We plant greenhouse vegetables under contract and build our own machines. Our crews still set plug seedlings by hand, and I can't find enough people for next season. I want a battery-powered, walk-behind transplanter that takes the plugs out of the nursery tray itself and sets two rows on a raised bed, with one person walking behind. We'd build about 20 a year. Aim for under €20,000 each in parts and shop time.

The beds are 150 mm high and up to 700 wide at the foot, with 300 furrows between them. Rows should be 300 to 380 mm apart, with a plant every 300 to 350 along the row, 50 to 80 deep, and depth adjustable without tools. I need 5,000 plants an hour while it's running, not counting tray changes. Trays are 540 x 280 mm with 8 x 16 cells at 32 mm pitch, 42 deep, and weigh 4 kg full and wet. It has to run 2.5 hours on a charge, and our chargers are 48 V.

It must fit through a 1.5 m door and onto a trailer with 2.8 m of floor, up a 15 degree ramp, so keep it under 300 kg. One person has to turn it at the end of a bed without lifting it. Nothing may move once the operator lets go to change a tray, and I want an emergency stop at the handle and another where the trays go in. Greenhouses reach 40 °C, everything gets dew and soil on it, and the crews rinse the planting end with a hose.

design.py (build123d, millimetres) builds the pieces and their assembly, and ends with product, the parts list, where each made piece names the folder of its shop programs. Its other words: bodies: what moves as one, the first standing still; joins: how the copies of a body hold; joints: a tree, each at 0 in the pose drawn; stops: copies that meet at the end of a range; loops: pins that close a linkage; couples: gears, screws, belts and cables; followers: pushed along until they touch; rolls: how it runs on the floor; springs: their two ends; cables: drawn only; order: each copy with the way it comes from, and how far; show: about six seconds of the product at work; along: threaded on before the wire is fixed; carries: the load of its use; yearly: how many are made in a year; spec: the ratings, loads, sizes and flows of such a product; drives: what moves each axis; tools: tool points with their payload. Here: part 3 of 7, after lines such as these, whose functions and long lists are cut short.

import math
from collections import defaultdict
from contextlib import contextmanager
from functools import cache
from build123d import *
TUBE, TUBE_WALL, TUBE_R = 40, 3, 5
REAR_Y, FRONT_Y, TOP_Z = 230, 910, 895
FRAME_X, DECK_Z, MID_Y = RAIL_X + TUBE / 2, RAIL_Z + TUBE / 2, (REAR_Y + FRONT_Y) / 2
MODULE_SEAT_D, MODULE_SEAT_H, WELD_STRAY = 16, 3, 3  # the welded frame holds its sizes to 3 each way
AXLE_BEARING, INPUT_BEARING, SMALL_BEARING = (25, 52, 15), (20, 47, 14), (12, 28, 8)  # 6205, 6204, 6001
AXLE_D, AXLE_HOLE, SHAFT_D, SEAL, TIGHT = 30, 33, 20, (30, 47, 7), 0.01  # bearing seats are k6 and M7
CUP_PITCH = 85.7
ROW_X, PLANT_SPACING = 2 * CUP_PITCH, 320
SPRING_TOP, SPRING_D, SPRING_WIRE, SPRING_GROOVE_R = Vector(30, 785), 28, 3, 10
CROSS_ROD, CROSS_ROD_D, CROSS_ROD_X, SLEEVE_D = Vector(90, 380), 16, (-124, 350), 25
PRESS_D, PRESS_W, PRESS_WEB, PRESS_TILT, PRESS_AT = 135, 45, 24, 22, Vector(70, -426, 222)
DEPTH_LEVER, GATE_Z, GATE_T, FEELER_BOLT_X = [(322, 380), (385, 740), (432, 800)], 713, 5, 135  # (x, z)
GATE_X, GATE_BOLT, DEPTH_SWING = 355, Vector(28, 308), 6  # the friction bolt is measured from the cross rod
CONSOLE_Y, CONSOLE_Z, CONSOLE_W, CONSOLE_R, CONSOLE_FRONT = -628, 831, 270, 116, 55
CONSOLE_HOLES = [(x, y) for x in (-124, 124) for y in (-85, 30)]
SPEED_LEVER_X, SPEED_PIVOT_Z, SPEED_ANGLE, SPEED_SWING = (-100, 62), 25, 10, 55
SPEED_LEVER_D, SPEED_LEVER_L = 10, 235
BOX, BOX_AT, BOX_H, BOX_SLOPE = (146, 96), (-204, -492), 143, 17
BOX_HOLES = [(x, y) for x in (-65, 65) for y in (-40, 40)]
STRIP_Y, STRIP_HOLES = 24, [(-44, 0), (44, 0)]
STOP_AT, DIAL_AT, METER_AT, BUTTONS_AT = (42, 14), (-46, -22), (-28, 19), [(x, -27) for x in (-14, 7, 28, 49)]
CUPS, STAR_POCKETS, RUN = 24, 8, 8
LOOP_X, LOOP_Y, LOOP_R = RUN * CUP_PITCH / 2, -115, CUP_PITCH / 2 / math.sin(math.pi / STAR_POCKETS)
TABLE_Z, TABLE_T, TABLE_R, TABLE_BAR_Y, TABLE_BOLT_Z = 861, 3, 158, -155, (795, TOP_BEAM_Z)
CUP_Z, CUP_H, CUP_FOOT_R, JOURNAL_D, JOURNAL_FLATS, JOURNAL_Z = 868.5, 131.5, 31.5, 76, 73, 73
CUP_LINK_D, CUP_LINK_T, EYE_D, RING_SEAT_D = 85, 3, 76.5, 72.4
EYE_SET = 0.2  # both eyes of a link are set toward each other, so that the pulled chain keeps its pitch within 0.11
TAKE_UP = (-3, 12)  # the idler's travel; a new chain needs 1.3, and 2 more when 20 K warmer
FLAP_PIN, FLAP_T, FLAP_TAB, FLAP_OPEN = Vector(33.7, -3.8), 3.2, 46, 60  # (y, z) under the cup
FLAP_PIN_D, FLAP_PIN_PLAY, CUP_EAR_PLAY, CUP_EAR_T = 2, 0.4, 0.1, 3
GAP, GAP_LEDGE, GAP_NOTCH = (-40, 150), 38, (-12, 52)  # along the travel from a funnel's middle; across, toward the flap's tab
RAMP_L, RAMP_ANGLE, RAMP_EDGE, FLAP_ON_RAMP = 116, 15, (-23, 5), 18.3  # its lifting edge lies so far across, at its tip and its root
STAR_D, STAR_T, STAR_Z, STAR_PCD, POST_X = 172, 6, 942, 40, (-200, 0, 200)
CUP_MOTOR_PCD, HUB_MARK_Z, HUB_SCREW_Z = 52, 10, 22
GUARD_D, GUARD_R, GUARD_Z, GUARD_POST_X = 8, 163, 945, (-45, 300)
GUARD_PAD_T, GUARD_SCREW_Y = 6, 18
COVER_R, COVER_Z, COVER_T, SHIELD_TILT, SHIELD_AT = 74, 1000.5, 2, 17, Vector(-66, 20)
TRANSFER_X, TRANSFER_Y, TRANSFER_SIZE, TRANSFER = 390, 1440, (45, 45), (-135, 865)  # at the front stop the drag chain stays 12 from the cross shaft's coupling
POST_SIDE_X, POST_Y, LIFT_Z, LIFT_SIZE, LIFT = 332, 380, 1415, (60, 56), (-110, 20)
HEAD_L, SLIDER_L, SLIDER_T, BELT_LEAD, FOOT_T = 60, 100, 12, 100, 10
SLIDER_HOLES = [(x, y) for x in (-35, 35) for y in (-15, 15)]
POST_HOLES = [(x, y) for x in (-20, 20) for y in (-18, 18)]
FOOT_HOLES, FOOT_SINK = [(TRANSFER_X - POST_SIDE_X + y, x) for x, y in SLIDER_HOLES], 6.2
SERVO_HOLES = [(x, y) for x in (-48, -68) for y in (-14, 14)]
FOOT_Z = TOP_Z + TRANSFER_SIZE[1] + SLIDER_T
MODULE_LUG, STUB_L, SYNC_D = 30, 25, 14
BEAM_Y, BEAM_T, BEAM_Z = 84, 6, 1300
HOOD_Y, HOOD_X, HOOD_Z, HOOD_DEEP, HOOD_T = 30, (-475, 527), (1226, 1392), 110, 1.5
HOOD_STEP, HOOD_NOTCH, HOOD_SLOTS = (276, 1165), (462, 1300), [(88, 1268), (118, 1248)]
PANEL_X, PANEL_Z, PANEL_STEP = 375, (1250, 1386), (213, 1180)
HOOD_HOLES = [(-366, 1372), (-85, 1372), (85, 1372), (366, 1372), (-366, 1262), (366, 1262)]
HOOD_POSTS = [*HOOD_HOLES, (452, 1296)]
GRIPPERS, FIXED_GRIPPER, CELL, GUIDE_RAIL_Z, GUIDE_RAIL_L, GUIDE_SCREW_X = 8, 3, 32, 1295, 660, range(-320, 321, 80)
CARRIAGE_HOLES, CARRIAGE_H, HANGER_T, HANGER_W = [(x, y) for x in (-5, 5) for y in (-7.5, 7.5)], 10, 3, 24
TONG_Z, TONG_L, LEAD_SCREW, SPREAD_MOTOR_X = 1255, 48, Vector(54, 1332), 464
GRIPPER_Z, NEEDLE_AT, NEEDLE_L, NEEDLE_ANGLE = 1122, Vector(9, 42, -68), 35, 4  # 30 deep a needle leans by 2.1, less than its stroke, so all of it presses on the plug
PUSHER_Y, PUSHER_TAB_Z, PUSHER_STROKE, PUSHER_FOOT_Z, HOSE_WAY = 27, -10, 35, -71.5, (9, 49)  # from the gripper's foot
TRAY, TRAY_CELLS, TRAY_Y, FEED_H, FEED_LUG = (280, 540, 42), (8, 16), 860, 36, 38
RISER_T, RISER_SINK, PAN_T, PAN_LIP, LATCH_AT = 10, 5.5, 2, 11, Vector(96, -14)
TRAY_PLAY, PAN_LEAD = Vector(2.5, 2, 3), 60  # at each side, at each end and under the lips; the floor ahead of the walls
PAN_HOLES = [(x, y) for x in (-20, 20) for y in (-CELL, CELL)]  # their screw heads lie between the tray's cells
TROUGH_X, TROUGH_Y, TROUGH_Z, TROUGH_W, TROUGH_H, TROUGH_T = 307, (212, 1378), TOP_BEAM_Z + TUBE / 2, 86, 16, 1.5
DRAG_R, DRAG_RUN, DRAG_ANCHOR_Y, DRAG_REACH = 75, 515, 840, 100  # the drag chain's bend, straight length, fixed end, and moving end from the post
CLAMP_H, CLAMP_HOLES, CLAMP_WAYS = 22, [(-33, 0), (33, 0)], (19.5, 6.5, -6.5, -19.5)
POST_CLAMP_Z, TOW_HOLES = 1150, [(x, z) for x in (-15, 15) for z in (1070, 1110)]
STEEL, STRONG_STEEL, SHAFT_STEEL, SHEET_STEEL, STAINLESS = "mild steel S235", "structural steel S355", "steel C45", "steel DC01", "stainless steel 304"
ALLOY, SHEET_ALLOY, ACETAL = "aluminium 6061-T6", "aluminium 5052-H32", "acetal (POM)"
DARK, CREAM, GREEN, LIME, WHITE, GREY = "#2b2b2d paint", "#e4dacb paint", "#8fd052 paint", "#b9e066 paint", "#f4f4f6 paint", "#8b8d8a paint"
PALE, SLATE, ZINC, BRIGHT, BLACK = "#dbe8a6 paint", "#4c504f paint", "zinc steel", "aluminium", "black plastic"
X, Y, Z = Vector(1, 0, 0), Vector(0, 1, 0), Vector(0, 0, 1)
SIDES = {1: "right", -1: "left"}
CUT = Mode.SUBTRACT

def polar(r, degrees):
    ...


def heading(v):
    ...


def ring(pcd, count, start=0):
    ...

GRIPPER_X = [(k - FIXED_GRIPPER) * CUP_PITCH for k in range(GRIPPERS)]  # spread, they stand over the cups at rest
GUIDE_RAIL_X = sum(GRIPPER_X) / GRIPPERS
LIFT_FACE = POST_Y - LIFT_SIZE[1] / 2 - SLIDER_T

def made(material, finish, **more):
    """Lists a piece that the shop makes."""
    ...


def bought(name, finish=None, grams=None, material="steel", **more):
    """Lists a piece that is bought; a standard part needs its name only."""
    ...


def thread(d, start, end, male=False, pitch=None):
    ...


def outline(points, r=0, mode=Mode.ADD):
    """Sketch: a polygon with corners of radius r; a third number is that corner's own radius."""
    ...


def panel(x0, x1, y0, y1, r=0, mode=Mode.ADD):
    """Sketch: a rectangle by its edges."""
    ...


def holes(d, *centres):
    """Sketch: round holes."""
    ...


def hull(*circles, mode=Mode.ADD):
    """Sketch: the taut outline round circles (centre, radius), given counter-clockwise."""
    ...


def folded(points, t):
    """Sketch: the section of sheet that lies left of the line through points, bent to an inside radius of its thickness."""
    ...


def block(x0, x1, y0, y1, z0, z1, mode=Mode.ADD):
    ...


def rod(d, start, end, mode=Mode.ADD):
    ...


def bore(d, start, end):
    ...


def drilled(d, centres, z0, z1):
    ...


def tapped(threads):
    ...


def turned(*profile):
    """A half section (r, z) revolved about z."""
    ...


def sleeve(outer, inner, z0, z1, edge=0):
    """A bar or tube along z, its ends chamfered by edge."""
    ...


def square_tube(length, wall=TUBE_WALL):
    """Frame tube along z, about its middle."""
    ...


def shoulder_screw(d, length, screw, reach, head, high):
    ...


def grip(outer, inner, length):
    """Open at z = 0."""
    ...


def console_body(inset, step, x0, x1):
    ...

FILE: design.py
@made("PA12", "#c3c4bf plastic")
def make_console():
    pivot, low, high = Vector(0, SPEED_PIVOT_Z), 180 - SPEED_ANGLE, 180 - SPEED_ANGLE - SPEED_SWING
    with BuildPart() as p:
        for inset, mode in ((0, Mode.ADD), (2.5, CUT)):
            add(console_body(inset, 0, -CONSOLE_W / 2, SPEED_LEVER_X[0] + 42), mode=mode)  # the drum of the speed lever stands proud
            add(console_body(inset, 7, SPEED_LEVER_X[0], CONSOLE_W / 2), mode=mode)
        for x, y in CONSOLE_HOLES:
            block(x - math.copysign(6, x), math.copysign(CONSOLE_W / 2 - 1, x), y - 6, y + 6, 0, 14)
        drilled(3.3, CONSOLE_HOLES, 0, 14)
        for x in SPEED_LEVER_X:  # the ends of each gate stop its lever
            with BuildSketch(Plane.YZ.offset(x)):
                outline([pivot + polar(SPEED_LEVER_D / 2, low + 90) + polar(r, low) for r in (30, 200)] + [pivot + polar(SPEED_LEVER_D / 2, high - 90) + polar(r, high) for r in (200, 30)])
            extrude(amount=7, both=True, mode=CUT)
    return p.part


@bought(LEVER_UNIT := "lever potentiometer 5k with friction brake", BLACK, 120, "PA6")
def make_lever_unit():
    with BuildPart() as p:
        block(10, 46, -22, 22, -SPEED_PIVOT_Z, 20)
        block(18, 38, -40, 40, -SPEED_PIVOT_Z, 5 - SPEED_PIVOT_Z)
        drilled(5.5, [(28, s * 32) for s in SIDES], -SPEED_PIVOT_Z, 0)
        bore(10.05, (10, 0, 0), (40, 0, 0))
    return p.part


@bought(LEVER_UNIT, "steel", 70, threads=(HUB_THREADS := [thread(SPEED_LEVER_D, (14, 0, 0), (-2, 0, 0))]))
def make_lever_hub():
    with BuildPart() as p:
        turned((0, -9), (14, -9), (14, 9.9), (5, 9.9), (5, 39.9), (0, 39.9))
        tapped(HUB_THREADS)
    return p.part


@made(STAINLESS, "stainless steel")
def make_speed_lever():
    with BuildPart() as p:
        sleeve(SPEED_LEVER_D, 0, 0, SPEED_LEVER_L)
    return p.part


@bought("push-on lever grip 24 x 80 for 10 rod, red", "#e8584a plastic", 20, "TPE")
def make_red_grip():
    return grip(24, SPEED_LEVER_D - 0.2, 80)


@bought("push-on lever grip 24 x 80 for 10 rod, black", BLACK, 20, "TPE")
def make_black_grip():
    return grip(24, SPEED_LEVER_D - 0.2, 80)


BOX_FACE, BOX_WALL = Location((0, 0, BOX_H), (BOX_SLOPE, 0, 0)), 3


@made("PA12", "#e9e9e6 plastic")
def make_button_box():
    rise = math.tan(math.radians(BOX_SLOPE))
    with BuildPart() as p:
        for inset, mode in ((0, Mode.ADD), (BOX_WALL, CUT)):
            d, top = BOX[1] / 2 - inset, BOX_H - inset / math.cos(math.radians(BOX_SLOPE))
            with BuildSketch(Plane.YZ):
                outline([(-d, 0), (d, 0), (d, top + d * rise, 5 - inset), (-d, top - d * rise, 5 - inset)])
            extrude(amount=BOX[0] / 2 - inset, both=True, mode=mode)
        for x, y in BOX_HOLES:
            block(x - 6, x + 6, y - 6, y + 6, 0, 14)
        drilled(3.3, BOX_HOLES, 0, 14)
        with BuildSketch(Plane(BOX_FACE)):
            for d, spots in ((22.3, [STOP_AT, METER_AT]), (12.2, [DIAL_AT, *BUTTONS_AT])):  # 22.3 to IEC 60947-5-1
                with Locations(*spots):
                    Circle(d / 2)
        extrude(amount=-BOX_WALL - 1, mode=CUT)
    return p.part


def barrel(d):
    return [thread(d, (0, 0, 0), (0, 0, -12), True, 1)]


@bought("emergency stop 22 mm, head 30, twist release, 2 NC, 24 V 3 A", "#e8424d plastic", 45, "PA6", threads=barrel(22))
def make_stop_button():
    with BuildPart() as p:
        turned((0, -45), (10, -45), (10, -12), (11, -12), (11, 0), (14, 0), (14, 8), (11, 8), (11, 12), (16, 12), (16, 28, 4), (0, 28))
    return p.part


@bought("panel display 24 V for a 22 mm hole", "#55595c plastic", 30, "ABS", threads=barrel(22))
def make_display():
    with BuildPart() as p:
        turned((0, -30), (10, -30), (10, -12), (11, -12), (11, 0), (0, 0))
        block(-28, 28, -15, 15, 0, 4)
    return p.part


@bought("panel potentiometer 10k with knob", BLACK, 25, "ABS", threads=barrel(12))
def make_spacing_dial():
    with BuildPart() as p:
        turned((0, -22), (5, -22), (5, -12), (6, -12), (6, 0), (12, 0), (12, 3), (10, 4), (9, 16, 2), (0, 16))
    return p.part


@bought("panel push button 12 mm, 24 V 1 A", BLACK, 6, "PA6", threads=barrel(12))
def make_push_button():
    with BuildPart() as p:
        turned((0, -20), (5, -20), (5, -12), (6, -12), (6, 0), (7.5, 0), (7.5, 3), (4.5, 3), (4.5, 7, 1), (0, 7))
    return p.part


@bought("panel nut M22 x 1", BLACK, 3, "PA6", threads=[thread(22, (0, 0, 0), (0, 0, 5), pitch=1)])
def make_large_panel_nut():
    return hexagon_nut(22, 27, 5)


@bought("panel nut M12 x 1", ZINC, 2, threads=[thread(12, (0, 0, 0), (0, 0, 3), pitch=1)])
def make_small_panel_nut():
    return hexagon_nut(12, 15, 3)


@bought("terminal strip, 16 ways, 24 V 6 A", "grey plastic", 40, "PA6")
def make_terminal_strip():
    with BuildPart() as p:
        block(-50, 50, -7, 7, 0, 4)
        block(-38, 38, -7, 7, 4, 16)
        drilled(4.5, STRIP_HOLES, 0, 4)
    return p.part


# ======== Cup loop

TABLE_ARM_Y = (TABLE_BAR_Y + TUBE / 2, REAR_Y - TUBE / 2 - 6)
TABLE_TUBE_Z, TABLE_BAR_L = TABLE_Z - TABLE_T - TUBE / 2, 600


@made(STEEL, CREAM)
def make_table_arm():
    with BuildPart() as p:
        square_tube(TABLE_ARM_Y[1] - TABLE_ARM_Y[0])
        bore(5, (0, 0, -100), (0, TUBE, -100))  # vent
    return p.part


@made(STEEL, CREAM)
def make_table_bar():
    with BuildPart() as p:
        square_tube(TABLE_BAR_L)
    return p.part


@made(STEEL, CREAM)
def make_table_foot():
    with BuildPart() as p:
        with BuildSketch():
            panel(-TUBE / 2 - 5, TUBE / 2 + 5, TABLE_BOLT_Z[0] - 15 - TABLE_TUBE_Z, TABLE_BOLT_Z[1] + 14 - TABLE_TUBE_Z, 4)
            holes(9, *[(0, z - TABLE_TUBE_Z) for z in TABLE_BOLT_Z])
        extrude(amount=6)
    return p.part


@made(STEEL, CREAM)
def make_spring_lug():
    top = TABLE_TUBE_Z - TUBE / 2 - SPRING_TOP.Y
    with BuildPart() as p:
        with BuildSketch():
            hull(((0, 0), 10), ((0, top), 14))
            panel(-20, 20, top, top + 20, mode=CUT)
            holes(7, (0, 0))
        extrude(amount=4)
    return p.part


@made(STEEL, CREAM)
def make_depth_gate():
    """The depth lever's friction bolt runs in its slot; y is measured from the cross rod."""
    face, pivot, r, middle = GATE_X - FRAME_X, Vector(0, CROSS_ROD.Y - GATE_Z), GATE_BOLT.length, heading(GATE_BOLT)
    swing = DEPTH_SWING - math.degrees(0.3 / r)
    with BuildPart() as p:
        with BuildSketch(Plane.XZ.offset(18)):
            folded([(0, TABLE_TUBE_Z + 10 - GATE_Z), (0, 0), (face - GATE_T, 0), (face - GATE_T, -44)], GATE_T)
        extrude(amount=-92)
        block(-1, 40, 22, 75, -1, 200, CUT)
        with BuildSketch(Plane.YZ.offset(face)):
            SlotArc(Edge.make_three_point_arc(*[pivot + polar(r, middle + a) for a in (-swing, 0, swing)]), 6.6)
        extrude(amount=-GATE_T, mode=CUT)
    return p.part


@made(STEEL, CREAM)
def make_cup_table():
    """The flaps ride shut on it. Over each funnel the ledge of one kind of flap is cut away, as far as the top of the ramp that shuts it again."""
    with BuildPart() as p:
        with BuildSketch():
            hull(((-LOOP_X, 0), TABLE_R), ((LOOP_X + TAKE_UP[1], 0), TABLE_R))
            for s in SIDES:
                gap = [(GAP[0], -GAP_LEDGE), (GAP[1], -GAP_LEDGE), (GAP[1], GAP_NOTCH[1]), GAP_NOTCH, (GAP_NOTCH[0], GAP_LEDGE), (GAP[0], GAP_LEDGE)]
                outline([(s * ROW_X - x, s * y - LOOP_R) for x, y in gap], 3, CUT)
                panel(s * 100 - 75, s * 100 + 75, -10, 50, 12, CUT)
            holes(40.2, (-LOOP_X, 0))
            holes(5.5, *[(x - LOOP_X, y) for x, y in ring(CUP_MOTOR_PCD, 4, 45)])
            with Locations((LOOP_X + sum(TAKE_UP) / 2, 0)):
                SlotCenterToCenter(TAKE_UP[1] - TAKE_UP[0], 12.4, mode=CUT)  # takes up the loop's slack
            holes(6.6, *[(x, 0) for x in POST_X])
            holes(4.5, *[(CUP_SENSOR[0] + x, CUP_SENSOR[1]) for x in (-10, 10)])
        extrude(amount=TABLE_T)
    return p.part


@made(STEEL, CREAM)
def make_flap_ramp():
    """Slopes down from the far end of a gap. Its tip passes behind the hanging flap, on the hinge's side; its edge and then its face lift the flap shut."""
    with BuildPart() as p:
        with BuildSketch():
            outline([(0, 4 - GAP_LEDGE), (0, RAMP_EDGE[1]), (RAMP_L, RAMP_EDGE[0], 4), (RAMP_L, 4 - GAP_LEDGE, 4)])
        extrude(amount=TABLE_T / 2, both=True)
    return p.part


GUARD_X, GUARD_RUN = TAKE_UP[1] / 2, LOOP_X + TAKE_UP[1] / 2  # table and rail leave room for the idler's whole travel
GUARD_POSTS = [*[place for s in SIDES for place in (Location((GUARD_X + s * (GUARD_RUN + TABLE_R + 1), 0), s * 90), Location((s * GUARD_POST_X[1], TABLE_R + 1), 180))],
               Pos(GUARD_POST_X[0], -TABLE_R - 1)]
CUP_SENSOR = (-LOOP_X, 40)


@bought("inductive proximity switch 24 V PNP, block type, range 4", BLACK, 30, "PA6")
def make_cup_sensor():
    """Four screw heads in the drive hub pass 2 from its face, one for each pair of cups."""
    with BuildPart() as p:
        block(-16, 16, -9, 9, 0, 7)
        block(-5, 5, -16, 9, 7, 26)
        drilled(4.5, ring(20, 2), 0, 7)
    return p.part


CUP_WALL, CUP_FLANGE_Z, CUP_EARS = 1.6, JOURNAL_Z + 2 * CUP_LINK_T + 0.4, 9
CUP_INSIDE = [(r - CUP_WALL, z) for r, z in ((40, CUP_H), (37, 112), (35.8, 45), (CUP_FOOT_R + 0.1, 10), (CUP_FOOT_R, 0))]

@made("PP", "#eceae6 plastic")
def make_cup():
    """The cups are the pins of their own chain: two links lie under the flange, and a ring snaps over the bead below them."""
    r, foot, top, seat, bead = JOURNAL_D / 2, CUP_FOOT_R, CUP_FLANGE_Z, RING_SEAT_D / 2, JOURNAL_Z - CUP_LINK_T - 0.2
    with BuildPart() as p:
        turned((foot, 0.4), (foot + 0.1, 10), (35.8, 45), (seat - 0.1, bead - 4), (seat + 0.8, bead - 1), (seat + 0.8, bead - 0.15), (seat, bead), (seat, JOURNAL_Z),
               (r, JOURNAL_Z + 0.4), (r, top), (r + 2.5, top + 0.5), (r + 2.5, top + 2.5), (36.5, top + 3.6), (37, 112), (39.9, CUP_H - 0.4), *CUP_INSIDE)
        for s in SIDES:
            block(s * JOURNAL_FLATS / 2, s * 45, -20, 20, bead - 6, top, CUT)
            with BuildSketch(Plane.YZ.offset(s * CUP_EARS / 2)):
                hull((FLAP_PIN, 3.3), ((foot - 0.6, 10), 0.8))
                holes(FLAP_PIN_D + CUP_EAR_PLAY, FLAP_PIN)
            extrude(amount=s * CUP_EAR_T)
    return p.part


@made("PETG", "#eceae6 plastic")
def make_flap():
    """Drawn about its hinge. The tab rides on the table; the heel meets the cup when the flap has dropped."""
    under, r, ramp = TABLE_Z - CUP_Z - FLAP_PIN.Y, CUP_FOOT_R - 2, 2.4
    heel = Vector(CUP_FOOT_R + 1.5 - FLAP_PIN.X, 8).rotate(Axis.Z, -FLAP_OPEN)
    with BuildPart() as p:
        with BuildSketch(Plane.XY.offset(under)):
            outline([(-4.2, 0), (-4.2, -FLAP_PIN.X - FLAP_TAB, 2), (4.2, -FLAP_PIN.X - FLAP_TAB, 2), (4.2, 0)])
        extrude(amount=FLAP_T)
        with BuildSketch(Plane.YZ):
            Circle(3.4)
            hull(((0, 0), 2.2), (heel, 1.5))
            outline([(-2.5, under), (2, under), heel + Vector(1, -1), (0, 0)])
        extrude(amount=4.2, both=True)
        bore(FLAP_PIN_D + FLAP_PIN_PLAY, (-5, 0, 0), (5, 0, 0))
        with BuildSketch(Plane.XZ):  # ramps lift a cup that has sagged over a gap of the table
            for s in SIDES:
                outline([(s * (4.2 - ramp), under), (s * 4.2, under), (s * 4.2, under + ramp)])
        extrude(amount=100, both=True, mode=CUT)
        with BuildSketch(Plane.XZ.offset(FLAP_PIN.X)):
            outline([(0, under), (r - ramp, under), (r, under + ramp), (r, under + FLAP_T), (0, under + FLAP_T)])
        revolve(axis=Axis((0, -FLAP_PIN.X, 0), Z))
    return p.part


@bought("stainless semi-tubular rivet DIN 6791 2 x 17", "stainless steel", 0.4, "stainless steel", set=True)
def make_flap_pin():
    """Drawn as set: its hollow end is rolled over outside the cup's ear, against a stop, so that the flap stays free."""
    r, grip = FLAP_PIN_D / 2, CUP_EARS / 2 + CUP_EAR_T
    with BuildPart() as p:
        turned((0, grip + 0.5), (2, grip + 0.5, 0.3), (2, grip), (r, grip), (r, -grip), (1.6, -grip), (1.6, -grip - 0.5, 0.3), (0.6, -grip - 0.5), (0.6, 1 - grip), (0, 1 - grip))
    return p.part


def cup_link(slack):
    """Keyed by two flats to the cup at its origin; the next cup turns in its eye."""
    with BuildPart() as p:
        with BuildSketch():
            Circle(CUP_LINK_D / 2)
            with Locations((CUP_PITCH + 0.4 * slack, 0)):
                Circle(CUP_LINK_D / 2 - slack / 3)
            panel(0, CUP_PITCH, -12, 12)
            with BuildSketch(mode=CUT):
                with Locations((EYE_SET, 0)):
                    Circle(EYE_D / 2)
                    Rectangle(JOURNAL_FLATS + 0.5, CUP_LINK_D, mode=Mode.INTERSECT)
            if slack:
                hull(((CUP_PITCH, 0), EYE_D / 2), ((CUP_PITCH + slack, 0), EYE_D / 2), mode=CUT)
            else:
                holes(EYE_D, (CUP_PITCH - EYE_SET, 0))
        extrude(amount=CUP_LINK_T)
    return p.part


@made(ACETAL, "white plastic")
def make_cup_link():
    return cup_link(0)


@made(ACETAL, "white plastic")
def make_closing_link():
    """Its long eye takes up the rise and fall of the chain on the star wheels."""
    return cup_link(1.8)


@made(ACETAL, "white plastic")
def make_cup_ring():
    with BuildPart() as p:
        with BuildSketch():
            Circle(RING_SEAT_D / 2 + 5)
            holes(RING_SEAT_D + 0.2, (0, 0))
            panel(-1, 1, 0, RING_SEAT_D, mode=CUT)
        extrude(amount=CUP_LINK_T)
    return p.part


@made(ACETAL, "white plastic")
def make_star_wheel():
    with BuildPart() as p:
        with BuildSketch():
            Circle(STAR_D / 2)
            holes(CUP_LINK_D + 0.5, *ring(2 * LOOP_R, STAR_POCKETS))
            holes(5.5, *ring(STAR_PCD, 4, 45))
            holes(24, (0, 0))
        extrude(amount=STAR_T)
    return p.part


@bought(CUP_MOTOR := "closed-loop stepper NEMA 23 24 V 4 A 2 N m with 10:1 planetary gearbox", "black paint", 2100,
        threads=(CUP_MOTOR_THREADS := [thread(5, (x, y, 0), (x, y, -10)) for x, y in ring(CUP_MOTOR_PCD, 4, 45)]))
def make_cup_motor():
    with BuildPart() as p:
        turned((7.05, 3), (20, 3), (20, 0), (31, 0), (31, -60), (0, -60), (0, -30), (7.05, -30))
        with BuildSketch(Plane.XY.offset(-60)):
            RectangleRounded(57, 57, 5)
        extrude(amount=-95)
        tapped(CUP_MOTOR_THREADS)
    return p.part


@bought(CUP_MOTOR, "steel", 90)
def make_cup_motor_shaft():
    with BuildPart() as p:
        sleeve(14, 0, -29.9, 40, 0.5)
        block(6, 8, -7, 7, 12, 40, CUT)
    return p.part


HUB_FOOT = TABLE_Z + 9


@made(ALLOY, BRIGHT)
def make_drive_hub():
    high = STAR_Z - HUB_FOOT
    with BuildPart() as p:
        turned((7.5, 0), (16, 0), (16, high - 12), (25, high - 12), (25, high), (11.9, high), (11.9, high + 4), (11.4, high + 4.5), (7, high + 4.5), (7, 0.5))
        drilled(5, ring(STAR_PCD, 4, 45), high - 12, high)
        bore(6, (0, 0, HUB_SCREW_Z), (16, 0, HUB_SCREW_Z))
        for x, y in ring(32, STAR_POCKETS // 2):
            bore(6, (0, 0, HUB_MARK_Z), (x, y, HUB_MARK_Z))
    return p.part


@made(ALLOY, BRIGHT)
def make_idler_hub():
    web, seat = PRESS_WEB / 2, (SMALL_BEARING[1] - TIGHT) / 2
    half = [(25, web), (seat + 0.5, web), (seat, web - 0.5), (seat, web - SMALL_BEARING[2]), (12, web - SMALL_BEARING[2])]
    with BuildPart() as p:
        turned(*half, *[(x, -z) for x, z in half[::-1]])
        drilled(5, ring(STAR_PCD, 4, 45), -web, web)
    return p.part


@made(STEEL, ZINC)
def make_idler_stud():
    shoulder = STAR_Z - PRESS_WEB - TABLE_Z
    with BuildPart() as p:
        turned((0, -24), (4.8, -24), (6, -22.8), (6, 0), (14, 0), (14, shoulder - 6), (8.2, shoulder - 2), (8.2, shoulder), (6, shoulder), (6, shoulder + 46.8), (4.8, shoulder + 48), (0, shoulder + 48))
    return p.part


@made(ACETAL, "white plastic")
def make_chain_guide():
    with BuildPart() as p:
        with BuildSketch():
            RectangleRounded(2 * LOOP_X - STAR_D - 10, 2 * LOOP_R - CUP_LINK_D - 0.5, 20)
            holes(6.6, *[(x, 0) for x in POST_X])
        extrude(amount=STAR_T)
    return p.part


@made(ALLOY, BRIGHT)
def make_guide_post():
    with BuildPart() as p:
        sleeve(16, 7, 0, STAR_Z - TABLE_Z)
    return p.part


@made(ALLOY, LIME)
def make_cover_post():
    with BuildPart() as p:
        sleeve(16, 0, 0, COVER_Z - STAR_Z - STAR_T)
        drilled(6, [(0, 0)], 0, 16)
    return p.part


@made(SHEET_ALLOY, LIME)
def make_oval_cover():
    with BuildPart() as p:
        with BuildSketch():
            SlotCenterToCenter(2 * LOOP_X, 2 * COVER_R)
        extrude(amount=COVER_T)
    return p.part


SHIELD_FACE = Location((0, SHIELD_AT.X, SHIELD_AT.Y), (SHIELD_TILT, 0, 0))


def shield_outline(inset, mode=Mode.ADD):
    half = [(LOOP_X - inset / 4, 6 + inset, 0), (425 - 2 * inset, 45, 16 - inset), (340, 84 - inset, 40), (275 - inset / 2, 88 - inset, 10), (235 - inset / 2, 135 - inset, 20)]
    outline(half + [(-x, y, r) for x, y, r in half[::-1]], mode=mode)


@made(SHEET_ALLOY, LIME)
def make_leaf_shield():
    """Slopes over the oval cover, so that leaves and soil slide off."""
    with BuildPart() as p:
        with BuildSketch(Plane.YZ):
            folded([SHIELD_AT + polar(6, SHIELD_TILT), SHIELD_AT, (SHIELD_AT.X, 0)], COVER_T)
        extrude(amount=LOOP_X, both=True)
        with BuildSketch(Plane(SHIELD_FACE)):
            shield_outline(0)
        extrude(amount=-COVER_T)
    return p.part


@made(SHEET_ALLOY, LIME)
def make_shield_rib():
    near, far = [SHIELD_AT + polar(r, SHIELD_TILT) + polar(COVER_T, SHIELD_TILT - 90) for r in (20, 120)]
    with BuildPart() as p:
        with BuildSketch():
            outline([(near.X, 0), (far.X, 0), far, near])
        extrude(amount=COVER_T)
    return p.part


@made("rubber EPDM", "black rubber")
def make_shield_edging():
    with BuildPart() as p:
        with BuildSketch():
            shield_outline(0)
            shield_outline(8, CUT)
        extrude(amount=3)
    return p.part


@made(STRONG_STEEL, PALE)
def make_guard_rail():
    with BuildPart() as p:
        with BuildLine():
            Line((1, -GUARD_R), (GUARD_RUN, -GUARD_R))
            ThreePointArc((GUARD_RUN, -GUARD_R), (GUARD_RUN + GUARD_R, 0), (GUARD_RUN, GUARD_R))
            Line((GUARD_RUN, GUARD_R), (1, GUARD_R))
        with BuildSketch(Plane((1, -GUARD_R), z_dir=X)):
            Circle(GUARD_D / 2)
        sweep()
    return p.part


@made(STEEL, PALE)
def make_guard_sleeve():
    """Welded to the right half of the rail; the left half slides into it."""
    close, easy = GUARD_D / 2 + 0.1, GUARD_D / 2 + 0.3
    with BuildPart() as p:
        turned((easy + 0.5, -20), (6, -20), (6, 20), (close, 20), (close, 0.5), (easy, 0), (easy, -19.5))
    return p.part


@made(STRONG_STEEL, PALE)
def make_guard_post():
    """Its foot lies under a pad of the table."""
    top, wall = GUARD_Z + 12 - TABLE_Z + TABLE_T + GUARD_PAD_T, TABLE_R - GUARD_R - GUARD_D / 2 - 2
    with BuildPart() as p:
        with BuildSketch(Plane.YZ):
            folded([(wall, top), (wall, -3), (GUARD_SCREW_Y + 10, -3)], 3)
        extrude(amount=22, both=True)
        drilled(5.5, [(s * 12, GUARD_SCREW_Y) for s in SIDES], -4, 0)
        with BuildSketch(Plane.XZ):
            with Locations((-9, 50), (9, 50)):
                SlotOverall(44, 6, rotation=90)
        extrude(amount=1 - wall, mode=CUT)
    return p.part


@made(STEEL, CREAM)
def make_guard_pad():
    with BuildPart() as p:
        with BuildSketch():
            RectangleRounded(44, 26, 3)
            holes(5, *ring(24, 2))
        extrude(amount=GUARD_PAD_T)
    return p.part


# ======== Gantry

def module_threads(size):
    """Tapped holes for the gearbox's flange, in both sides."""
    return [thread(5, (x, s * size[0] / 2, z), (x, s * (size[0] / 2 - 10), z)) for x, z in SERVO_HOLES for s in SIDES]


def belt_module(size, length, slider, travel):
    """Lies along -x from its drive pulley, with the slider's face up; the ends of the slot are the buffers."""
    w, h = size[0] / 2, size[1] / 2
    x0, x1 = slider + travel[0] - SLIDER_L / 2, slider + travel[1] + SLIDER_L / 2
    with BuildPart() as p:
        block(-length, HEAD_L / 2, -w, w, -h, h)
        chamfer(p.edges().filter_by(Axis.X), 2)
        block(x0, x1, -6.1, 6.1, h - 6, h, CUT)
        block(x0, x1, -12.1, 12.1, h - 14.1, h - 5.9, CUT)
        for s in SIDES:
            for z in (-h / 2, h / 2):
                block(30 - length, -80, s * (w - 3), s * w, z - 2.5, z + 2.5, CUT)
        with BuildSketch(Plane.YZ.offset(-HEAD_L / 2)):  # the seam of the pulley's housing
            Rectangle(*size)
            Rectangle(size[0] - 1, size[1] - 1, mode=CUT)
        extrude(amount=0.6, mode=CUT)
        for y, z in [(s * (w - 7), t * (h - 7)) for s in SIDES for t in SIDES]:  # and the sunk heads of its screws
            bore(8, (HEAD_L / 2 - 4, y, z), (HEAD_L / 2, y, z))
            rod(7, (HEAD_L / 2 - 4, y, z), (HEAD_L / 2 - 0.3, y, z))
        bore(24.1, (0, -w, 0), (0, w, 0))
        bore(32.2, (0, -12.1, 0), (0, 12.1, 0))
        for z in (-16.5, 16.5):  # ways of the belt
            block(x0, 0, -10, 10, z - 2.5, z + 2.5, CUT)
        tapped(module_threads(size))
    return p.part


SLIDER_THREADS = [thread(5, (x, y, SLIDER_T), (x, y, 1)) for x, y in SLIDER_HOLES]


def module_slider():
    with BuildPart() as p:
        with BuildSketch(Plane.YZ):
            panel(-22, 22, 0.2, SLIDER_T, 2)
            panel(-6, 6, -6, 1)
            panel(-12, 12, -14, -6)
        extrude(amount=SLIDER_L / 2, both=True)
        tapped(SLIDER_THREADS)
    return p.part


def module_pulley(size):
    """A stub for the cross shaft at -z, a keyed socket for the gearbox at +z."""
    w = size[0] / 2
    with BuildPart() as p:
        turned((0, -w - STUB_L), (SYNC_D / 2, -w - STUB_L), (SYNC_D / 2, -w), (12, -w), (12, -12), (BELT_LEAD / 2 / math.pi, -12), (BELT_LEAD / 2 / math.pi, 12), (12, 12), (12, w - 0.5), (0, w - 0.5))
        drilled(SYNC_D, [(0, 0)], w - 21, w)
        block(0, 9.2, -2.5, 2.5, w - 21, w, CUT)
    return p.part


@bought(TRANSFER_UNIT := "belt linear module 45, stroke 1000, 100 mm a turn", "#303134 paint", 3600, "aluminium", threads=module_threads(TRANSFER_SIZE))
def make_transfer_module():
    with BuildPart() as p:
        add(belt_module(TRANSFER_SIZE, TRANSFER_Y - 170, POST_Y - TRANSFER_Y, TRANSFER))
        for y in (REAR_Y, FRONT_Y):
            x, z = y - TRANSFER_Y, -TRANSFER_SIZE[1] / 2
            block(x - 12, x + 12, -MODULE_LUG - 8, MODULE_LUG + 8, z, z + 6)
            drilled(6.6, [(x, s * MODULE_LUG) for s in SIDES], z, z + 6)
    return p.part


@bought(TRANSFER_UNIT, BRIGHT, 350, "aluminium", threads=SLIDER_THREADS)
def make_transfer_slider():
    return module_slider()


@bought(TRANSFER_UNIT, "steel", 180)
def make_transfer_pulley():
    return module_pulley(TRANSFER_SIZE)


POST_L = LIFT_Z - FOOT_Z - FOOT_T
POST_THREADS = [thread(6, (-POST_L, y, z), (16 - POST_L, y, z)) for y, z in POST_HOLES] + [thread(5, (z - LIFT_Z, y, -LIFT_SIZE[1] / 2), (z - LIFT_Z, y, 8 - LIFT_SIZE[1] / 2)) for y, z in TOW_HOLES]


@bought(LIFT_UNIT := "belt linear module 60, stroke 130, 100 mm a turn", "#1e1f20 paint", 2300, "aluminium", threads=POST_THREADS + module_threads(LIFT_SIZE))
def make_lift_module():
    with BuildPart() as p:
        add(belt_module(LIFT_SIZE, POST_L, BEAM_Z - LIFT_Z, LIFT))
        tapped(POST_THREADS)
    return p.part


@bought(LIFT_UNIT, BRIGHT, 350, "aluminium", threads=SLIDER_THREADS)
def make_lift_slider():
    return module_slider()


@bought(LIFT_UNIT, "steel", 220)
def make_lift_pulley():
    return module_pulley(LIFT_SIZE)


def servo(gearbox, motor, side):
    """Flange, planetary gearbox and motor along z."""
    with BuildPart() as p:
        with BuildSketch():
            outline([(-76, -22), (-40, -22), (-30, -30), (30, -30), (30, 30), (-30, 30), (-40, 22), (-76, 22)], 3)
            holes(5.5, *SERVO_HOLES)
        extrude(amount=8)
        sleeve(58, 0, 8, gearbox)
        with BuildSketch(Plane.XY.offset(gearbox)):
            RectangleRounded(side, side, 8)
        extrude(amount=motor)
        drilled(SYNC_D + 0.1, [(0, 0)], 0, 30)
    return p.part


def servo_shaft():
    with BuildPart() as p:
        sleeve(SYNC_D, 0, -20, 29.9, 0.5)
        block(0, 9, -2.5, 2.5, -19, -2)
    return p.part


@bought(TRANSFER_SERVO := "servo motor 48 V 400 W with absolute encoder, spring brake and 5:1 planetary gearbox", "black paint", 3300)
def make_transfer_servo():
    return servo(85, 135, 70)


@bought(TRANSFER_SERVO, BRIGHT, 150, "aluminium")
def make_transfer_encoder():
    with BuildPart() as p:
        turned((0, 0), (34, 0), (34, 14), (31, 14), (31, 42, 5), (0, 42))
    return p.part


@bought(TRANSFER_SERVO, "steel", 60)
def make_transfer_servo_shaft():
    return servo_shaft()


LIFT_SERVO_L = 155
CAP_THREADS = [thread(4, (x, 0, LIFT_SERVO_L), (x, 0, LIFT_SERVO_L - 9)) for x in (-20, 20)]


@bought(LIFT_SERVO := "servo motor 48 V 200 W with absolute encoder, holding brake and 5:1 planetary gearbox", "#d9d9d9 paint", 2200, threads=CAP_THREADS)
def make_lift_servo():
    with BuildPart() as p:
        add(servo(55, LIFT_SERVO_L - 55, 60))
        tapped(CAP_THREADS)
    return p.part


@bought(LIFT_SERVO, "steel", 60)
def make_lift_servo_shaft():
    return servo_shaft()


def hood_body(inset):
    end = LIFT_SERVO_L + 2 - inset
    with BuildPart() as p:
        with BuildSketch(Plane.XZ):
            outline([(28 + inset, -62), (end, -62), (end, 44 - inset / 2, 16 - inset), (134 - inset / 2, 72 - inset, 16 - inset), (52 + inset, 72 - inset, 16 - inset)])
        extrude(amount=48 - inset, both=True)
        fillet([e for f in p.faces().filter_by(Axis.Y) for e in f.edges() if e.center().Z > -61], 10 - inset)
    return p.part


@made("PA12", "white plastic")
def make_motor_hood():
    """Keeps drips off the lift motor, whose axis is x; open below and toward the post."""
    with BuildPart() as p:
        add(hood_body(0))
        add(hood_body(2), mode=CUT)
        block(20, 60, -32, 32, -62, 33, CUT)
        for z in (-20, 20):
            bore(4.5, (LIFT_SERVO_L - 1, 0, z), (LIFT_SERVO_L + 2, 0, z))
    return p.part


@bought("clamp coupling 14 x 14, 30 x 36", BRIGHT, 55, "aluminium")
def make_coupling():
    with BuildPart() as p:
        sleeve(30, SYNC_D, -18, 18, 0.5)
        block(0, 15, -0.6, 0.6, -18, 18, CUT)
        block(0, 15, -15, 15, -0.5, 0.5, CUT)
        for z in (-9, 9):  # the sunk heads of its two screws
            bore(6.4, (11, 3.5, z), (11, 15, z))
            rod(5.5, (11, 3.5, z), (11, 6.5, z))
            bore(2.5, (11, 5, z), (11, 6.5, z))
    return p.part


def cross_shaft(x, size):
    half = x - size[0] / 2 - STUB_L - 1
    with BuildPart() as p:
        sleeve(SYNC_D, 0, -half, half)
    return p.part


@made(STAINLESS, "stainless steel")
def make_transfer_shaft():
    return cross_shaft(TRANSFER_X, TRANSFER_SIZE)


@made(STAINLESS, "stainless steel")
def make_lift_shaft():
    return cross_shaft(POST_SIDE_X, LIFT_SIZE)


@made(ALLOY, DARK)
def make_post_foot():
    out = TRANSFER_X - POST_SIDE_X
    with BuildPart() as p:
        with BuildSketch():
            outline([(-34, -34), (20, -50), (out + 26, -50), (out + 26, 50), (20, 50), (-34, 34)], 6)
            holes(6.6, *POST_HOLES)
            holes(5.5, *FOOT_HOLES)
        extrude(amount=FOOT_T)
        drilled(11, POST_HOLES, 0, FOOT_SINK)
    return p.part


ARM_REACH = LIFT_FACE - BEAM_Y - BEAM_T


@made(SHEET_ALLOY, BRIGHT)
def make_beam_arm():
    """A channel from the lift's slider back to the beam."""
    with BuildPart() as p:
        with BuildSketch():
            folded([(26, ARM_REACH / 2), (-38, ARM_REACH / 2), (-38, -ARM_REACH / 2), (26, -ARM_REACH / 2)], 4)
        extrude(amount=SLIDER_L / 2, both=True)
        for z, x in SLIDER_HOLES:
            bore(5.5, (x, -ARM_REACH, z), (x, ARM_REACH, z))
        for z, _ in CLAMP_HOLES:
            bore(5.5, (-38, 0, z), (-34, 0, z))
    return p.part


MOTOR_BRACKET_HOLES = [(-24, -12), (-24, 12)]
NUT_FACE, NUT_HOLES, STOP_PIN_HOLE = 20, ring(16, 2, 90), 5.97
ANCHOR_Z = GUIDE_RAIL_Z + 21
BEAM_PINS = [(0, ANCHOR_Z), (GRIPPER_X[-1] + NUT_FACE + 3, LEAD_SCREW.Y + 11)]  # one holds the fixed gripper, one stops the spread
VALVES_Z, VALVE_HOLES = 1345, ring(130, 2)
HOSE_X = [(k - (GRIPPERS - 1) / 2) * 13 for k in range(GRIPPERS)]


@made(ALLOY, BRIGHT)
def make_beam():
    """Drawn as seen from behind, about the height of the lift's sliders."""
    with BuildPart() as p:
        with BuildSketch():
            with Locations((0, -BEAM_Z)):
                panel(-380, SPREAD_MOTOR_X, 1245, 1384, 6)
                for s in SIDES:
                    panel(s * 195 - 75, s * 195 + 75, 1320, 1362, 12, CUT)
                holes(STOP_PIN_HOLE, *BEAM_PINS)
                holes(3, *[(GUIDE_RAIL_X + x, GUIDE_RAIL_Z) for x in GUIDE_SCREW_X])
                holes(4.5, *HOOD_POSTS)
                holes(4, *[(SPREAD_MOTOR_X + x, LEAD_SCREW.Y + z) for x, z in MOTOR_BRACKET_HOLES], *[(x, VALVES_Z) for x, _ in VALVE_HOLES])
            holes(5, *[(s * POST_SIDE_X + x, z) for s in SIDES for z, x in SLIDER_HOLES])
        extrude(amount=BEAM_T)
    return p.part


@bought("valve manifold, eight pilot-operated 5/2 solenoid valves 24 V 0.4 W, with twin outlets, throttles, silencer and a 1.6 bar zone for the grippers", GREY, 520, "aluminium")
def make_valve_block():
    with BuildPart() as p:
        block(-72, 72, -16, 16, 0, 15)
        for x in HOSE_X:
            block(x - 5, x + 5, -14, 30, 15, 40)
        drilled(4.5, VALVE_HOLES, 0, 15)
    return p.part


@bought(GUIDE := "profile rail miniature 9, 660 long, with eight standard carriages", "steel", 250)
def make_guide_rail():
    with BuildPart() as p:
        block(-GUIDE_RAIL_L / 2, GUIDE_RAIL_L / 2, -4.5, 4.5, 0, 6.5)
        for s in SIDES:
            block(-GUIDE_RAIL_L / 2, GUIDE_RAIL_L / 2, s * 3.7, s * 4.5, 3.2, 5.2, CUT)
        drilled(3.5, [(x, 0) for x in GUIDE_SCREW_X], 0, 3)
        drilled(6, [(x, 0) for x in GUIDE_SCREW_X], 3, 6.5)
    return p.part


@bought(GUIDE, "steel", 16, threads=(CARRIAGE_THREADS := [thread(3, (x, y, CARRIAGE_H), (x, y, CARRIAGE_H - 3.6)) for x, y in CARRIAGE_HOLES]))
def make_carriage():
    with BuildPart() as p:
        with BuildSketch(Plane.YZ):
            panel(-10, 10, 2, CARRIAGE_H)
            panel(-4.55, 4.55, 0, 6.55, mode=CUT)
            for s in SIDES:
                panel(s * 3.75, s * 5, 3.25, 5.15)
        extrude(amount=14.45, both=True)
        tapped(CARRIAGE_THREADS)
    return p.part


GRIPPER_HOLES = [(0, 20), (0, 34)]


def hanger(top):
    """Drawn as seen from behind, about the carriage's middle. Its head is one cell wide, so that the closed hangers butt; its foot carries the pusher."""
    foot, w, (hose_x, hose_z) = GRIPPER_Z - GUIDE_RAIL_Z, HANGER_W / 2, HOSE_WAY
    tab, out = foot + PUSHER_TAB_Z, GRIPPER_DEEP / 2 + HANGER_T - PUSHER_Y
    with BuildPart() as p:
        with BuildSketch():
            panel(-w, w, tab + 10, top)
            panel(-CELL / 2, CELL / 2, -12, 12, 2)
            holes(3.4, *CARRIAGE_HOLES, *[(x, foot + z) for x, z in GRIPPER_HOLES])
            holes(4, (0, TONG_Z - GUIDE_RAIL_Z))
            holes(6.1, (0, ANCHOR_Z - GUIDE_RAIL_Z))
            for s in SIDES:
                hull(((s * hose_x, foot + hose_z), 2.5), ((s * HANGER_W, foot + hose_z), 2.5), mode=CUT)
        extrude(amount=HANGER_T)
        with BuildSketch(Plane.YZ):
            folded([(tab + 12, HANGER_T), (tab, HANGER_T), (tab, out - 8)], HANGER_T)
        extrude(amount=w, both=True)
        bore(10.2, (0, tab, out), (0, tab + HANGER_T, out))
    return p.part


@made(STAINLESS, "stainless steel")
def make_gripper_hanger():
    return hanger(ANCHOR_Z - GUIDE_RAIL_Z + 8)


@made(STAINLESS, "stainless steel")
def make_driven_hanger():
    """The right-hand hanger, with a tab for the lead screw's nut."""
    up, out = LEAD_SCREW.Y - GUIDE_RAIL_Z, BEAM_Y - CARRIAGE_H - LEAD_SCREW.X
    with BuildPart() as p:
        add(hanger(up + 15))
        with BuildSketch(Plane.XZ.offset(-up)):
            folded([(6, 0), (NUT_FACE, 0), (NUT_FACE, out + 11)], HANGER_T)
        extrude(amount=15, both=True)
        for d, y in ((10.5, 0), *[(3.4, y) for _, y in NUT_HOLES]):
            bore(d, (NUT_FACE - HANGER_T, up + y, out), (NUT_FACE, up + y, out))
    return p.part


TONG_T, TONG_BUSH_L, TONG_LEVELS = 3, 9.8, (1.7, 4.8)


def tong(pin=True, eye=True):
    """One bar of the lazy tongs: a pin is pressed into its right end, and a neighbour's turns in its left."""
    with BuildPart() as p:
        with BuildSketch():
            hull(((-TONG_L * eye, 0), 7), ((TONG_L * pin, 0), 7))
            holes(8, (0, 0))
            if eye:
                holes(5.03, (-TONG_L, 0))
            if pin:
                holes(4.97, (TONG_L, 0))
        extrude(amount=TONG_T)
    return p.part


@made(STAINLESS, "stainless steel")
def make_tong():
    return tong()


@made(STAINLESS, "stainless steel")
def make_first_tong():
    return tong(eye=False)


@made(STAINLESS, "stainless steel")
def make_last_tong():
    return tong(pin=False)


@made("phosphor bronze", "bronze")
def make_tong_bush():
    """Two bars cross on it: the one under its flange is pressed on, and the other turns."""
    seat, flange = TONG_LEVELS[1], TONG_LEVELS[1] + TONG_T
    with BuildPart() as p:
        turned((2.5, 0), (3.6, 0), (3.985, 0.4), (3.985, seat), (4.015, seat + 0.3), (4.015, flange), (6, flange), (6, TONG_BUSH_L), (2.5, TONG_BUSH_L))
    return p.part


@bought("ISO2338 5x8")
def make_tong_pin():
    return dowel(5, 8)


@bought("ISO2338 6x24")
def make_stop_pin():
    return dowel(6, 24)


@bought(SMALL_SHOULDER, "blackened steel", 4, threads=SMALL_THREADS)
def make_tong_screw():
    return shoulder_screw(5, 10, 4, 8, 9, 4)


NEMA17 = [(x, y) for x in (-15.5, 15.5) for y in (-15.5, 15.5)]


@made(STAINLESS, "stainless steel")
def make_spread_bracket():
    """The NEMA 17 face lies on x = 0, about the lead screw."""
    back = BEAM_Y - LEAD_SCREW.X
    with BuildPart() as p:
        with BuildSketch():
            folded([(0, -21), (0, back), (-34, back)], 2)
        extrude(amount=22, both=True)
        for d, (y, z) in ((22.2, (0, 0)), *[(3.4, v) for v in NEMA17]):
            bore(d, (-2, y, z), (0, y, z))
        for x, z in MOTOR_BRACKET_HOLES:
            bore(4.5, (x, back - 2, z), (x, back, z))
    return p.part


@bought(SPREAD_MOTOR := "closed-loop NEMA 17 stepper motor 24 V 2 A with a 350 lead screw Tr8 x 8 and tapped nut", GREY, 364, threads=(NEMA_THREADS := [thread(3, (x, y, 0), (x, y, -4.5)) for x, y in NEMA17]))
def make_spread_motor():
    with BuildPart() as p:
        block(-21.15, 21.15, -21.15, 21.15, -48, 0)
        chamfer(p.edges().filter_by(Axis.Z), 4.5)
        sleeve(22, 0, 0, 2)
        drilled(8.1, [(0, 0)], -30, 2)
        tapped(NEMA_THREADS)
    return p.part


@bought(SPREAD_MOTOR, "steel", 130, threads=[thread(8, (0, 0, 3), (0, 0, 350), True, 2)])
def make_spread_screw():
    with BuildPart() as p:
        sleeve(8, 0, -29.9, 350, 0.8)
    return p.part


@bought(SPREAD_MOTOR, "brass", 14, "brass", threads=[thread(8, (0, 0, -10), (0, 0, 5), pitch=2), *(NUT_THREADS := [thread(3, (x, y, 0), (x, y, -3.5)) for x, y in NUT_HOLES])])
def make_spread_nut():
    with BuildPart() as p:
        turned((4.05, -10), (5.1, -10), (5.1, -3.5), (11, -3.5), (11, 0), (5.1, 0), (5.1, 5), (4.05, 5))
        tapped(NUT_THREADS)
    return p.part


GRIPPER_W, GRIPPER_DEEP, JAW_STROKE, PINION_D = 30, 22, 3, 4
JAW_FACE, JAW_W, JAW_GUIDE = JAW_STROKE + 5, 8, (14, 16, 10)  # the guide's outer end, width and top


# 11 N at the needle tilts a jaw with 0.96 N m and twists it with 0.46 N m.
@bought(GRIPPER := "parallel gripper with double-acting air cylinder of bore 16 and rack and pinion, stroke 6, roller guides for 1.3 N m, 11 N a jaw at 1.6 bar", BRIGHT, 95, "aluminium",
        threads=(GRIPPER_THREADS := [thread(3, (x, GRIPPER_DEEP / 2, z), (x, 2, z)) for x, z in GRIPPER_HOLES]))
def make_gripper():
    end, wide, top = JAW_GUIDE
    with BuildPart() as p:
        block(-GRIPPER_W / 2, GRIPPER_W / 2, -GRIPPER_DEEP / 2, GRIPPER_DEEP / 2, 0, 44)
        for s in SIDES:  # push-in elbows
            block(s * (HOSE_WAY[0] - 3.5), s * (HOSE_WAY[0] + 3.5), -6, 4, 44, HOSE_WAY[1] + 3.5)
        block(-end, end, -wide / 2 - 0.05, wide / 2 + 0.05, 1.95, top + 0.05, CUT)
        block(-end, end, -JAW_W / 2 - 0.05, JAW_W / 2 + 0.05, 0, 2, CUT)
        drilled(PINION_D - 0.95, [(0, 0)], top, top + 6)
        drilled(PINION_D + 0.1, [(0, 0)], top + 3.95, top + 6.05)
        tapped(GRIPPER_THREADS)
    return p.part


@bought(GRIPPER, "steel", 16, threads=(FINGER_THREADS := [thread(3, (JAW_FACE, 0, -8), (JAW_STROKE, 0, -8))]))
def make_gripper_jaw():
    end, wide, top = JAW_GUIDE
    with BuildPart() as p:
        block(JAW_FACE + 1, end, -wide / 2, wide / 2, 2, top)
        block(-2.5, JAW_FACE + 1, PINION_D / 2 + 0.05, wide / 2, 2, top)  # its rack
        block(JAW_STROKE, JAW_FACE, -JAW_W / 2, JAW_W / 2, -15, 2)
        tapped(FINGER_THREADS)
    return p.part


@bought(GRIPPER, "steel", 1)
def make_gripper_pinion():
    r, top = PINION_D / 2, JAW_GUIDE[2]
    with BuildPart() as p:
        turned((0, 2.2), (r, 2.2), (r, top), (r - 0.5, top), (r - 0.5, top + 4), (r, top + 4), (r, top + 6), (0, top + 6))
    return p.part


PUSHER_SEAT, PUSHER_L = PUSHER_TAB_Z + HANGER_T, 66


def hexagon_bar(across, z0, z1, mode=Mode.ADD):
    with BuildSketch(Plane.XY.offset(z0)) as section:
        RegularPolygon(across / 2, 6, major_radius=False, rotation=30)
    extrude(section.sketch, amount=z1 - z0, mode=mode)


@bought(PUSHER := "air cylinder of bore 10, stroke 35, spring return, with extended hexagon rod", "stainless steel", 35, "stainless steel",
        threads=[thread(10, (0, 0, PUSHER_SEAT), (0, 0, PUSHER_SEAT - 8), True, 1)])
def make_pusher():
    with BuildPart() as p:
        turned((0, PUSHER_SEAT - 8), (5, PUSHER_SEAT - 8), (5, PUSHER_SEAT), (7, PUSHER_SEAT), (7, PUSHER_SEAT + 8), (6, PUSHER_SEAT + 8), (6, PUSHER_SEAT + PUSHER_L), (0, PUSHER_SEAT + PUSHER_L))
        drilled(10, [(0, 0)], PUSHER_SEAT + 16, PUSHER_SEAT + 22 + PUSHER_STROKE)
        hexagon_bar(4.3, PUSHER_SEAT - 8, PUSHER_SEAT + 16, CUT)
    return p.part


@bought(PUSHER, "stainless steel", 15, "stainless steel", threads=[thread(4, (0, 0, PUSHER_FOOT_Z + 3), (0, 0, PUSHER_FOOT_Z), True)])
def make_pusher_rod():
    piston = PUSHER_SEAT + 16 + PUSHER_STROKE
    with BuildPart() as p:
        sleeve(9.9, 0, piston, piston + 6)
        hexagon_bar(4.2, PUSHER_FOOT_Z + 3, piston)
        sleeve(4, 0, PUSHER_FOOT_Z, PUSHER_FOOT_Z + 3)
    return p.part


@bought("cylinder nose nut M10 x 1", "stainless steel", 2, "stainless steel", threads=[thread(10, (0, 0, 0), (0, 0, 4), pitch=1)])
def make_pusher_nut():
    return hexagon_nut(10, 14, 4)


@made(STAINLESS, "stainless steel")
def make_pusher_foot():
    """Presses on the plug behind the seedling's stem, and strips it off the needles."""
    with BuildPart() as p:
        with BuildSketch():
            panel(-10, 10, -5, NEEDLE_AT.Y - PUSHER_Y - 2, 3)
            holes(4, (0, 0))
            holes(9, (0, NEEDLE_AT.Y - PUSHER_Y))
        extrude(amount=3)
    return p.part


NEEDLE_WAY = Vector(0, 0, -1).rotate(Axis.Y, NEEDLE_ANGLE)


@made("PA12", BLACK)
def make_right_finger():
    """Slants forward and down, to reach under the leaves; a groove keys it to the jaw."""
    with BuildPart() as p:
        with BuildSketch(Plane.YZ.offset(JAW_FACE - 2)):
            outline([(-8, -2), (8, -2), (8, -18), (NEEDLE_AT.Y + 5, NEEDLE_AT.Z + 16), (NEEDLE_AT.Y + 5, NEEDLE_AT.Z), (NEEDLE_AT.Y - 10, NEEDLE_AT.Z), (-12, -26)], 2)
        extrude(amount=9.5)
        block(JAW_FACE - 2, JAW_FACE, -JAW_W / 2 - 0.1, JAW_W / 2 + 0.1, -15.2, 0, CUT)
        bore(3.4, (JAW_FACE, 0, -8), (16, 0, -8))
        bore(6.2, (JAW_FACE + 4, 0, -8), (16, 0, -8))
        bore(2.2, NEEDLE_AT + NEEDLE_WAY, NEEDLE_AT - NEEDLE_WAY * 9)
    return p.part


@made("PA12", BLACK)
def make_left_finger():
    with BuildPart() as p:
        add(make_right_finger())
        mirror(about=Plane.YZ, mode=Mode.REPLACE)
    return p.part


@made("stainless steel 420", "stainless steel")
def make_needle():
    with BuildPart() as p:
        turned((0, -8), (1, -8), (1, NEEDLE_L - 3), (0.25, NEEDLE_L), (0, NEEDLE_L))
    return p.part


STANDOFF_L = BEAM_Y - HOOD_Y - HOOD_T


@made(ALLOY, BRIGHT)
def make_hood_post():
    with BuildPart() as p:
        sleeve(10, 0, 0, STANDOFF_L)
        drilled(4, [(0, 0)], 0, 10)
        drilled(4, [(0, 0)], STANDOFF_L - 10, STANDOFF_L)
    return p.part


@made(SHEET_ALLOY, WHITE)
def make_gantry_hood():
    """Drawn as seen from behind, like the beam; its flanges point forward."""
    (x0, x1), (z0, z1), (sx, sz), (nx, nz), t = HOOD_X, HOOD_Z, HOOD_STEP, HOOD_NOTCH, HOOD_T
    edge = 2 * t + 1
    with BuildPart() as p:
        with BuildSketch():
            with Locations((0, -BEAM_Z)):
                outline([(x0 + edge, z0), (-sx, z0), (-sx, sz, 3), (sx, sz, 3), (sx, z0), (x1 - edge, z0), (x1 - edge, nz), (nx, nz), (nx, z1 - edge), (x0 + edge, z1 - edge)])
                holes(4.5, *HOOD_POSTS)
        extrude(amount=-t)
        with BuildSketch(Plane.YZ.offset(x0 + edge)):
            folded([(z1 - BEAM_Z, -HOOD_DEEP), (z1 - BEAM_Z, 0), (z1 - BEAM_Z - 10, 0)], t)
        extrude(amount=nx - x0 - edge)
        for path, top in (([(x0 + 10, 0), (x0, 0), (x0, -HOOD_DEEP)], z1 - edge), ([(x1, -HOOD_DEEP), (x1, 0), (x1 - 10, 0)], nz)):
            with BuildSketch(Plane.XZ.offset(BEAM_Z - top)):
                folded(path, t)
            extrude(amount=top - z0)
        with BuildSketch(Plane.YZ.offset(x1)):
            with Locations(*[(z - BEAM_Z, HOOD_Y - y) for y, z in HOOD_SLOTS]):
                SlotOverall(20, 6)
        extrude(amount=-t, mode=CUT)
    return p.part


@made(SHEET_ALLOY, "#d8d7dc paint")
def make_hood_panel():
    half = [(PANEL_STEP[0], PANEL_STEP[1]), (PANEL_STEP[0], PANEL_Z[0]), (PANEL_X, PANEL_Z[0]), (PANEL_X, PANEL_Z[1])]
    with BuildPart() as p:
        with BuildSketch():
            with Locations((0, -BEAM_Z)):
                outline(half + [(-x, z) for x, z in half[::-1]], 3)
                holes(4.5, *HOOD_HOLES)
        extrude(amount=HOOD_T)
    return p.part


@made(SHEET_ALLOY, DARK)
def make_chain_trough():
    """The drag chain's lower run lies in it; soil and water fall through its slots."""
    w = TROUGH_W / 2
    with BuildPart() as p:
        with BuildSketch(Plane.XZ.offset(-TROUGH_Y[0])):
            folded([(-w, TROUGH_H), (-w, 0), (w, 0), (w, TROUGH_H)], TROUGH_T)
        extrude(amount=TROUGH_Y[0] - TROUGH_Y[1])
        with BuildSketch():
            with Locations(*[(0, y) for y in range(FRONT_Y + 50, TROUGH_Y[1] - 20, 30)]):
                RectangleRounded(48, 18, 4)
            with Locations((0, REAR_Y), (0, FRONT_Y)):
                SlotCenterToCenter(2 * WELD_STRAY, 6.6, rotation=90)
        extrude(amount=TROUGH_T, mode=CUT)
        drilled(5.5, [(x, DRAG_ANCHOR_Y) for x, _ in CLAMP_HOLES], 0, TROUGH_T)
    return p.part


DRAG_Z, TOW_T = TROUGH_Z + TROUGH_T + 2 * DRAG_R, 4

@made(STEEL, DARK)
def make_tow_bracket():
    """On the front of the right post, about its middle: it carries the drag chain's moving end."""
    middle = TROUGH_X - POST_SIDE_X
    with BuildPart() as p:
        with BuildSketch(Plane.YZ.offset(middle)):
            folded([(LIFT_SIZE[1] / 2, POST_CLAMP_Z + 12 - DRAG_Z), (LIFT_SIZE[1] / 2, -TOW_T), (DRAG_REACH + 12, -TOW_T)], TOW_T)
        extrude(amount=48, both=True)
        drilled(5.5, [(middle + x, DRAG_REACH) for x, _ in CLAMP_HOLES], -TOW_T, 0)
        for d, x, z in (*[(5.5, *v) for v in TOW_HOLES], *[(5, middle + x, POST_CLAMP_Z) for x, _ in CLAMP_HOLES]):
            bore(d, (x, 0, z - DRAG_Z), (x, DRAG_REACH, z - DRAG_Z))
    return p.part


@bought("cable clamp with rubber-lined strain relief, 50 wide", BLACK, 35, "PA6")
def make_cable_clamp():
    with BuildPart() as p:
        with BuildSketch(Plane.XZ):
            panel(-39, 39, 0, CLAMP_H, 2)
            with Locations((0, CLAMP_H / 2)):
                SlotOverall(53, 13, mode=CUT)
        extrude(amount=10, both=True)
        drilled(5.5, CLAMP_HOLES, 0, CLAMP_H)
    return p.part


@bought("end bracket with strain relief of one drag chain 50 x 15, R75, 750 long; sold with both", BLACK, 250, "PA6")
def make_drag_chain_end():
    with BuildPart() as p:
        add(make_cable_clamp())
        with BuildSketch(Plane.YZ.offset(27), Plane.YZ.offset(-37)):
            outline([(9, 0), (16, 0, 6), (16, CLAMP_H, 6), (9, CLAMP_H)])
        extrude(amount=10)
    return p.part


# ======== Tray feed

FEED = (-(TRAY_CELLS[1] - 1) * CELL, 0)


@bought(FEED_UNIT := "ball screw linear module 60, lead 10, stroke 480, with NEMA 23 stepper 24 V 3 A and home switch", "#303134 paint", 3900, "aluminium")
def make_feed_module():
    """Along x, about the slider as drawn; the motor stands in line with the screw, in the middle of the body."""
    rear, front = REAR_Y - TRAY_Y, FRONT_Y - TRAY_Y
    top = FEED_H - SLIDER_T
    with BuildPart() as p:
        block(rear - 20, front + 40, -30, 30, 0, top)
        block(front + 40, front + 50, -30, 30, top / 2 - 29, top / 2 + 29)
        block(front + 50, front + 126, -28.5, 28.5, top / 2 - 28.5, top / 2 + 28.5)
        for x in (rear, front):
            block(x - 12, x + 12, -FEED_LUG - 8, FEED_LUG + 8, 0, 6)
            drilled(6.6, [(x, s * FEED_LUG) for s in SIDES], 0, 6)
        block(FEED[0] - SLIDER_L / 2, SLIDER_L / 2, -6.1, 6.1, top - 6, top, CUT)
        block(FEED[0] - SLIDER_L / 2, SLIDER_L / 2, -12.1, 12.1, top - 14.1, top - 5.9, CUT)
    return p.part


@bought(FEED_UNIT, BRIGHT, 350, "aluminium", threads=SLIDER_THREADS)
def make_feed_slider():
    return module_slider()


@made(ALLOY, BRIGHT)
def make_pan_riser():
    """Lifts the pan over the feed motor."""
    with BuildPart() as p:
        with BuildSketch():
            RectangleRounded(SLIDER_L, 2 * CELL + 20, 6)
            holes(5.5, *SLIDER_HOLES)
            holes(5, *PAN_HOLES)
        extrude(amount=RISER_T)
        drilled(10, SLIDER_HOLES, RISER_T - RISER_SINK, RISER_T)
    return p.part


PAN_END = TRAY[1] / 2 + TRAY_PLAY.Y
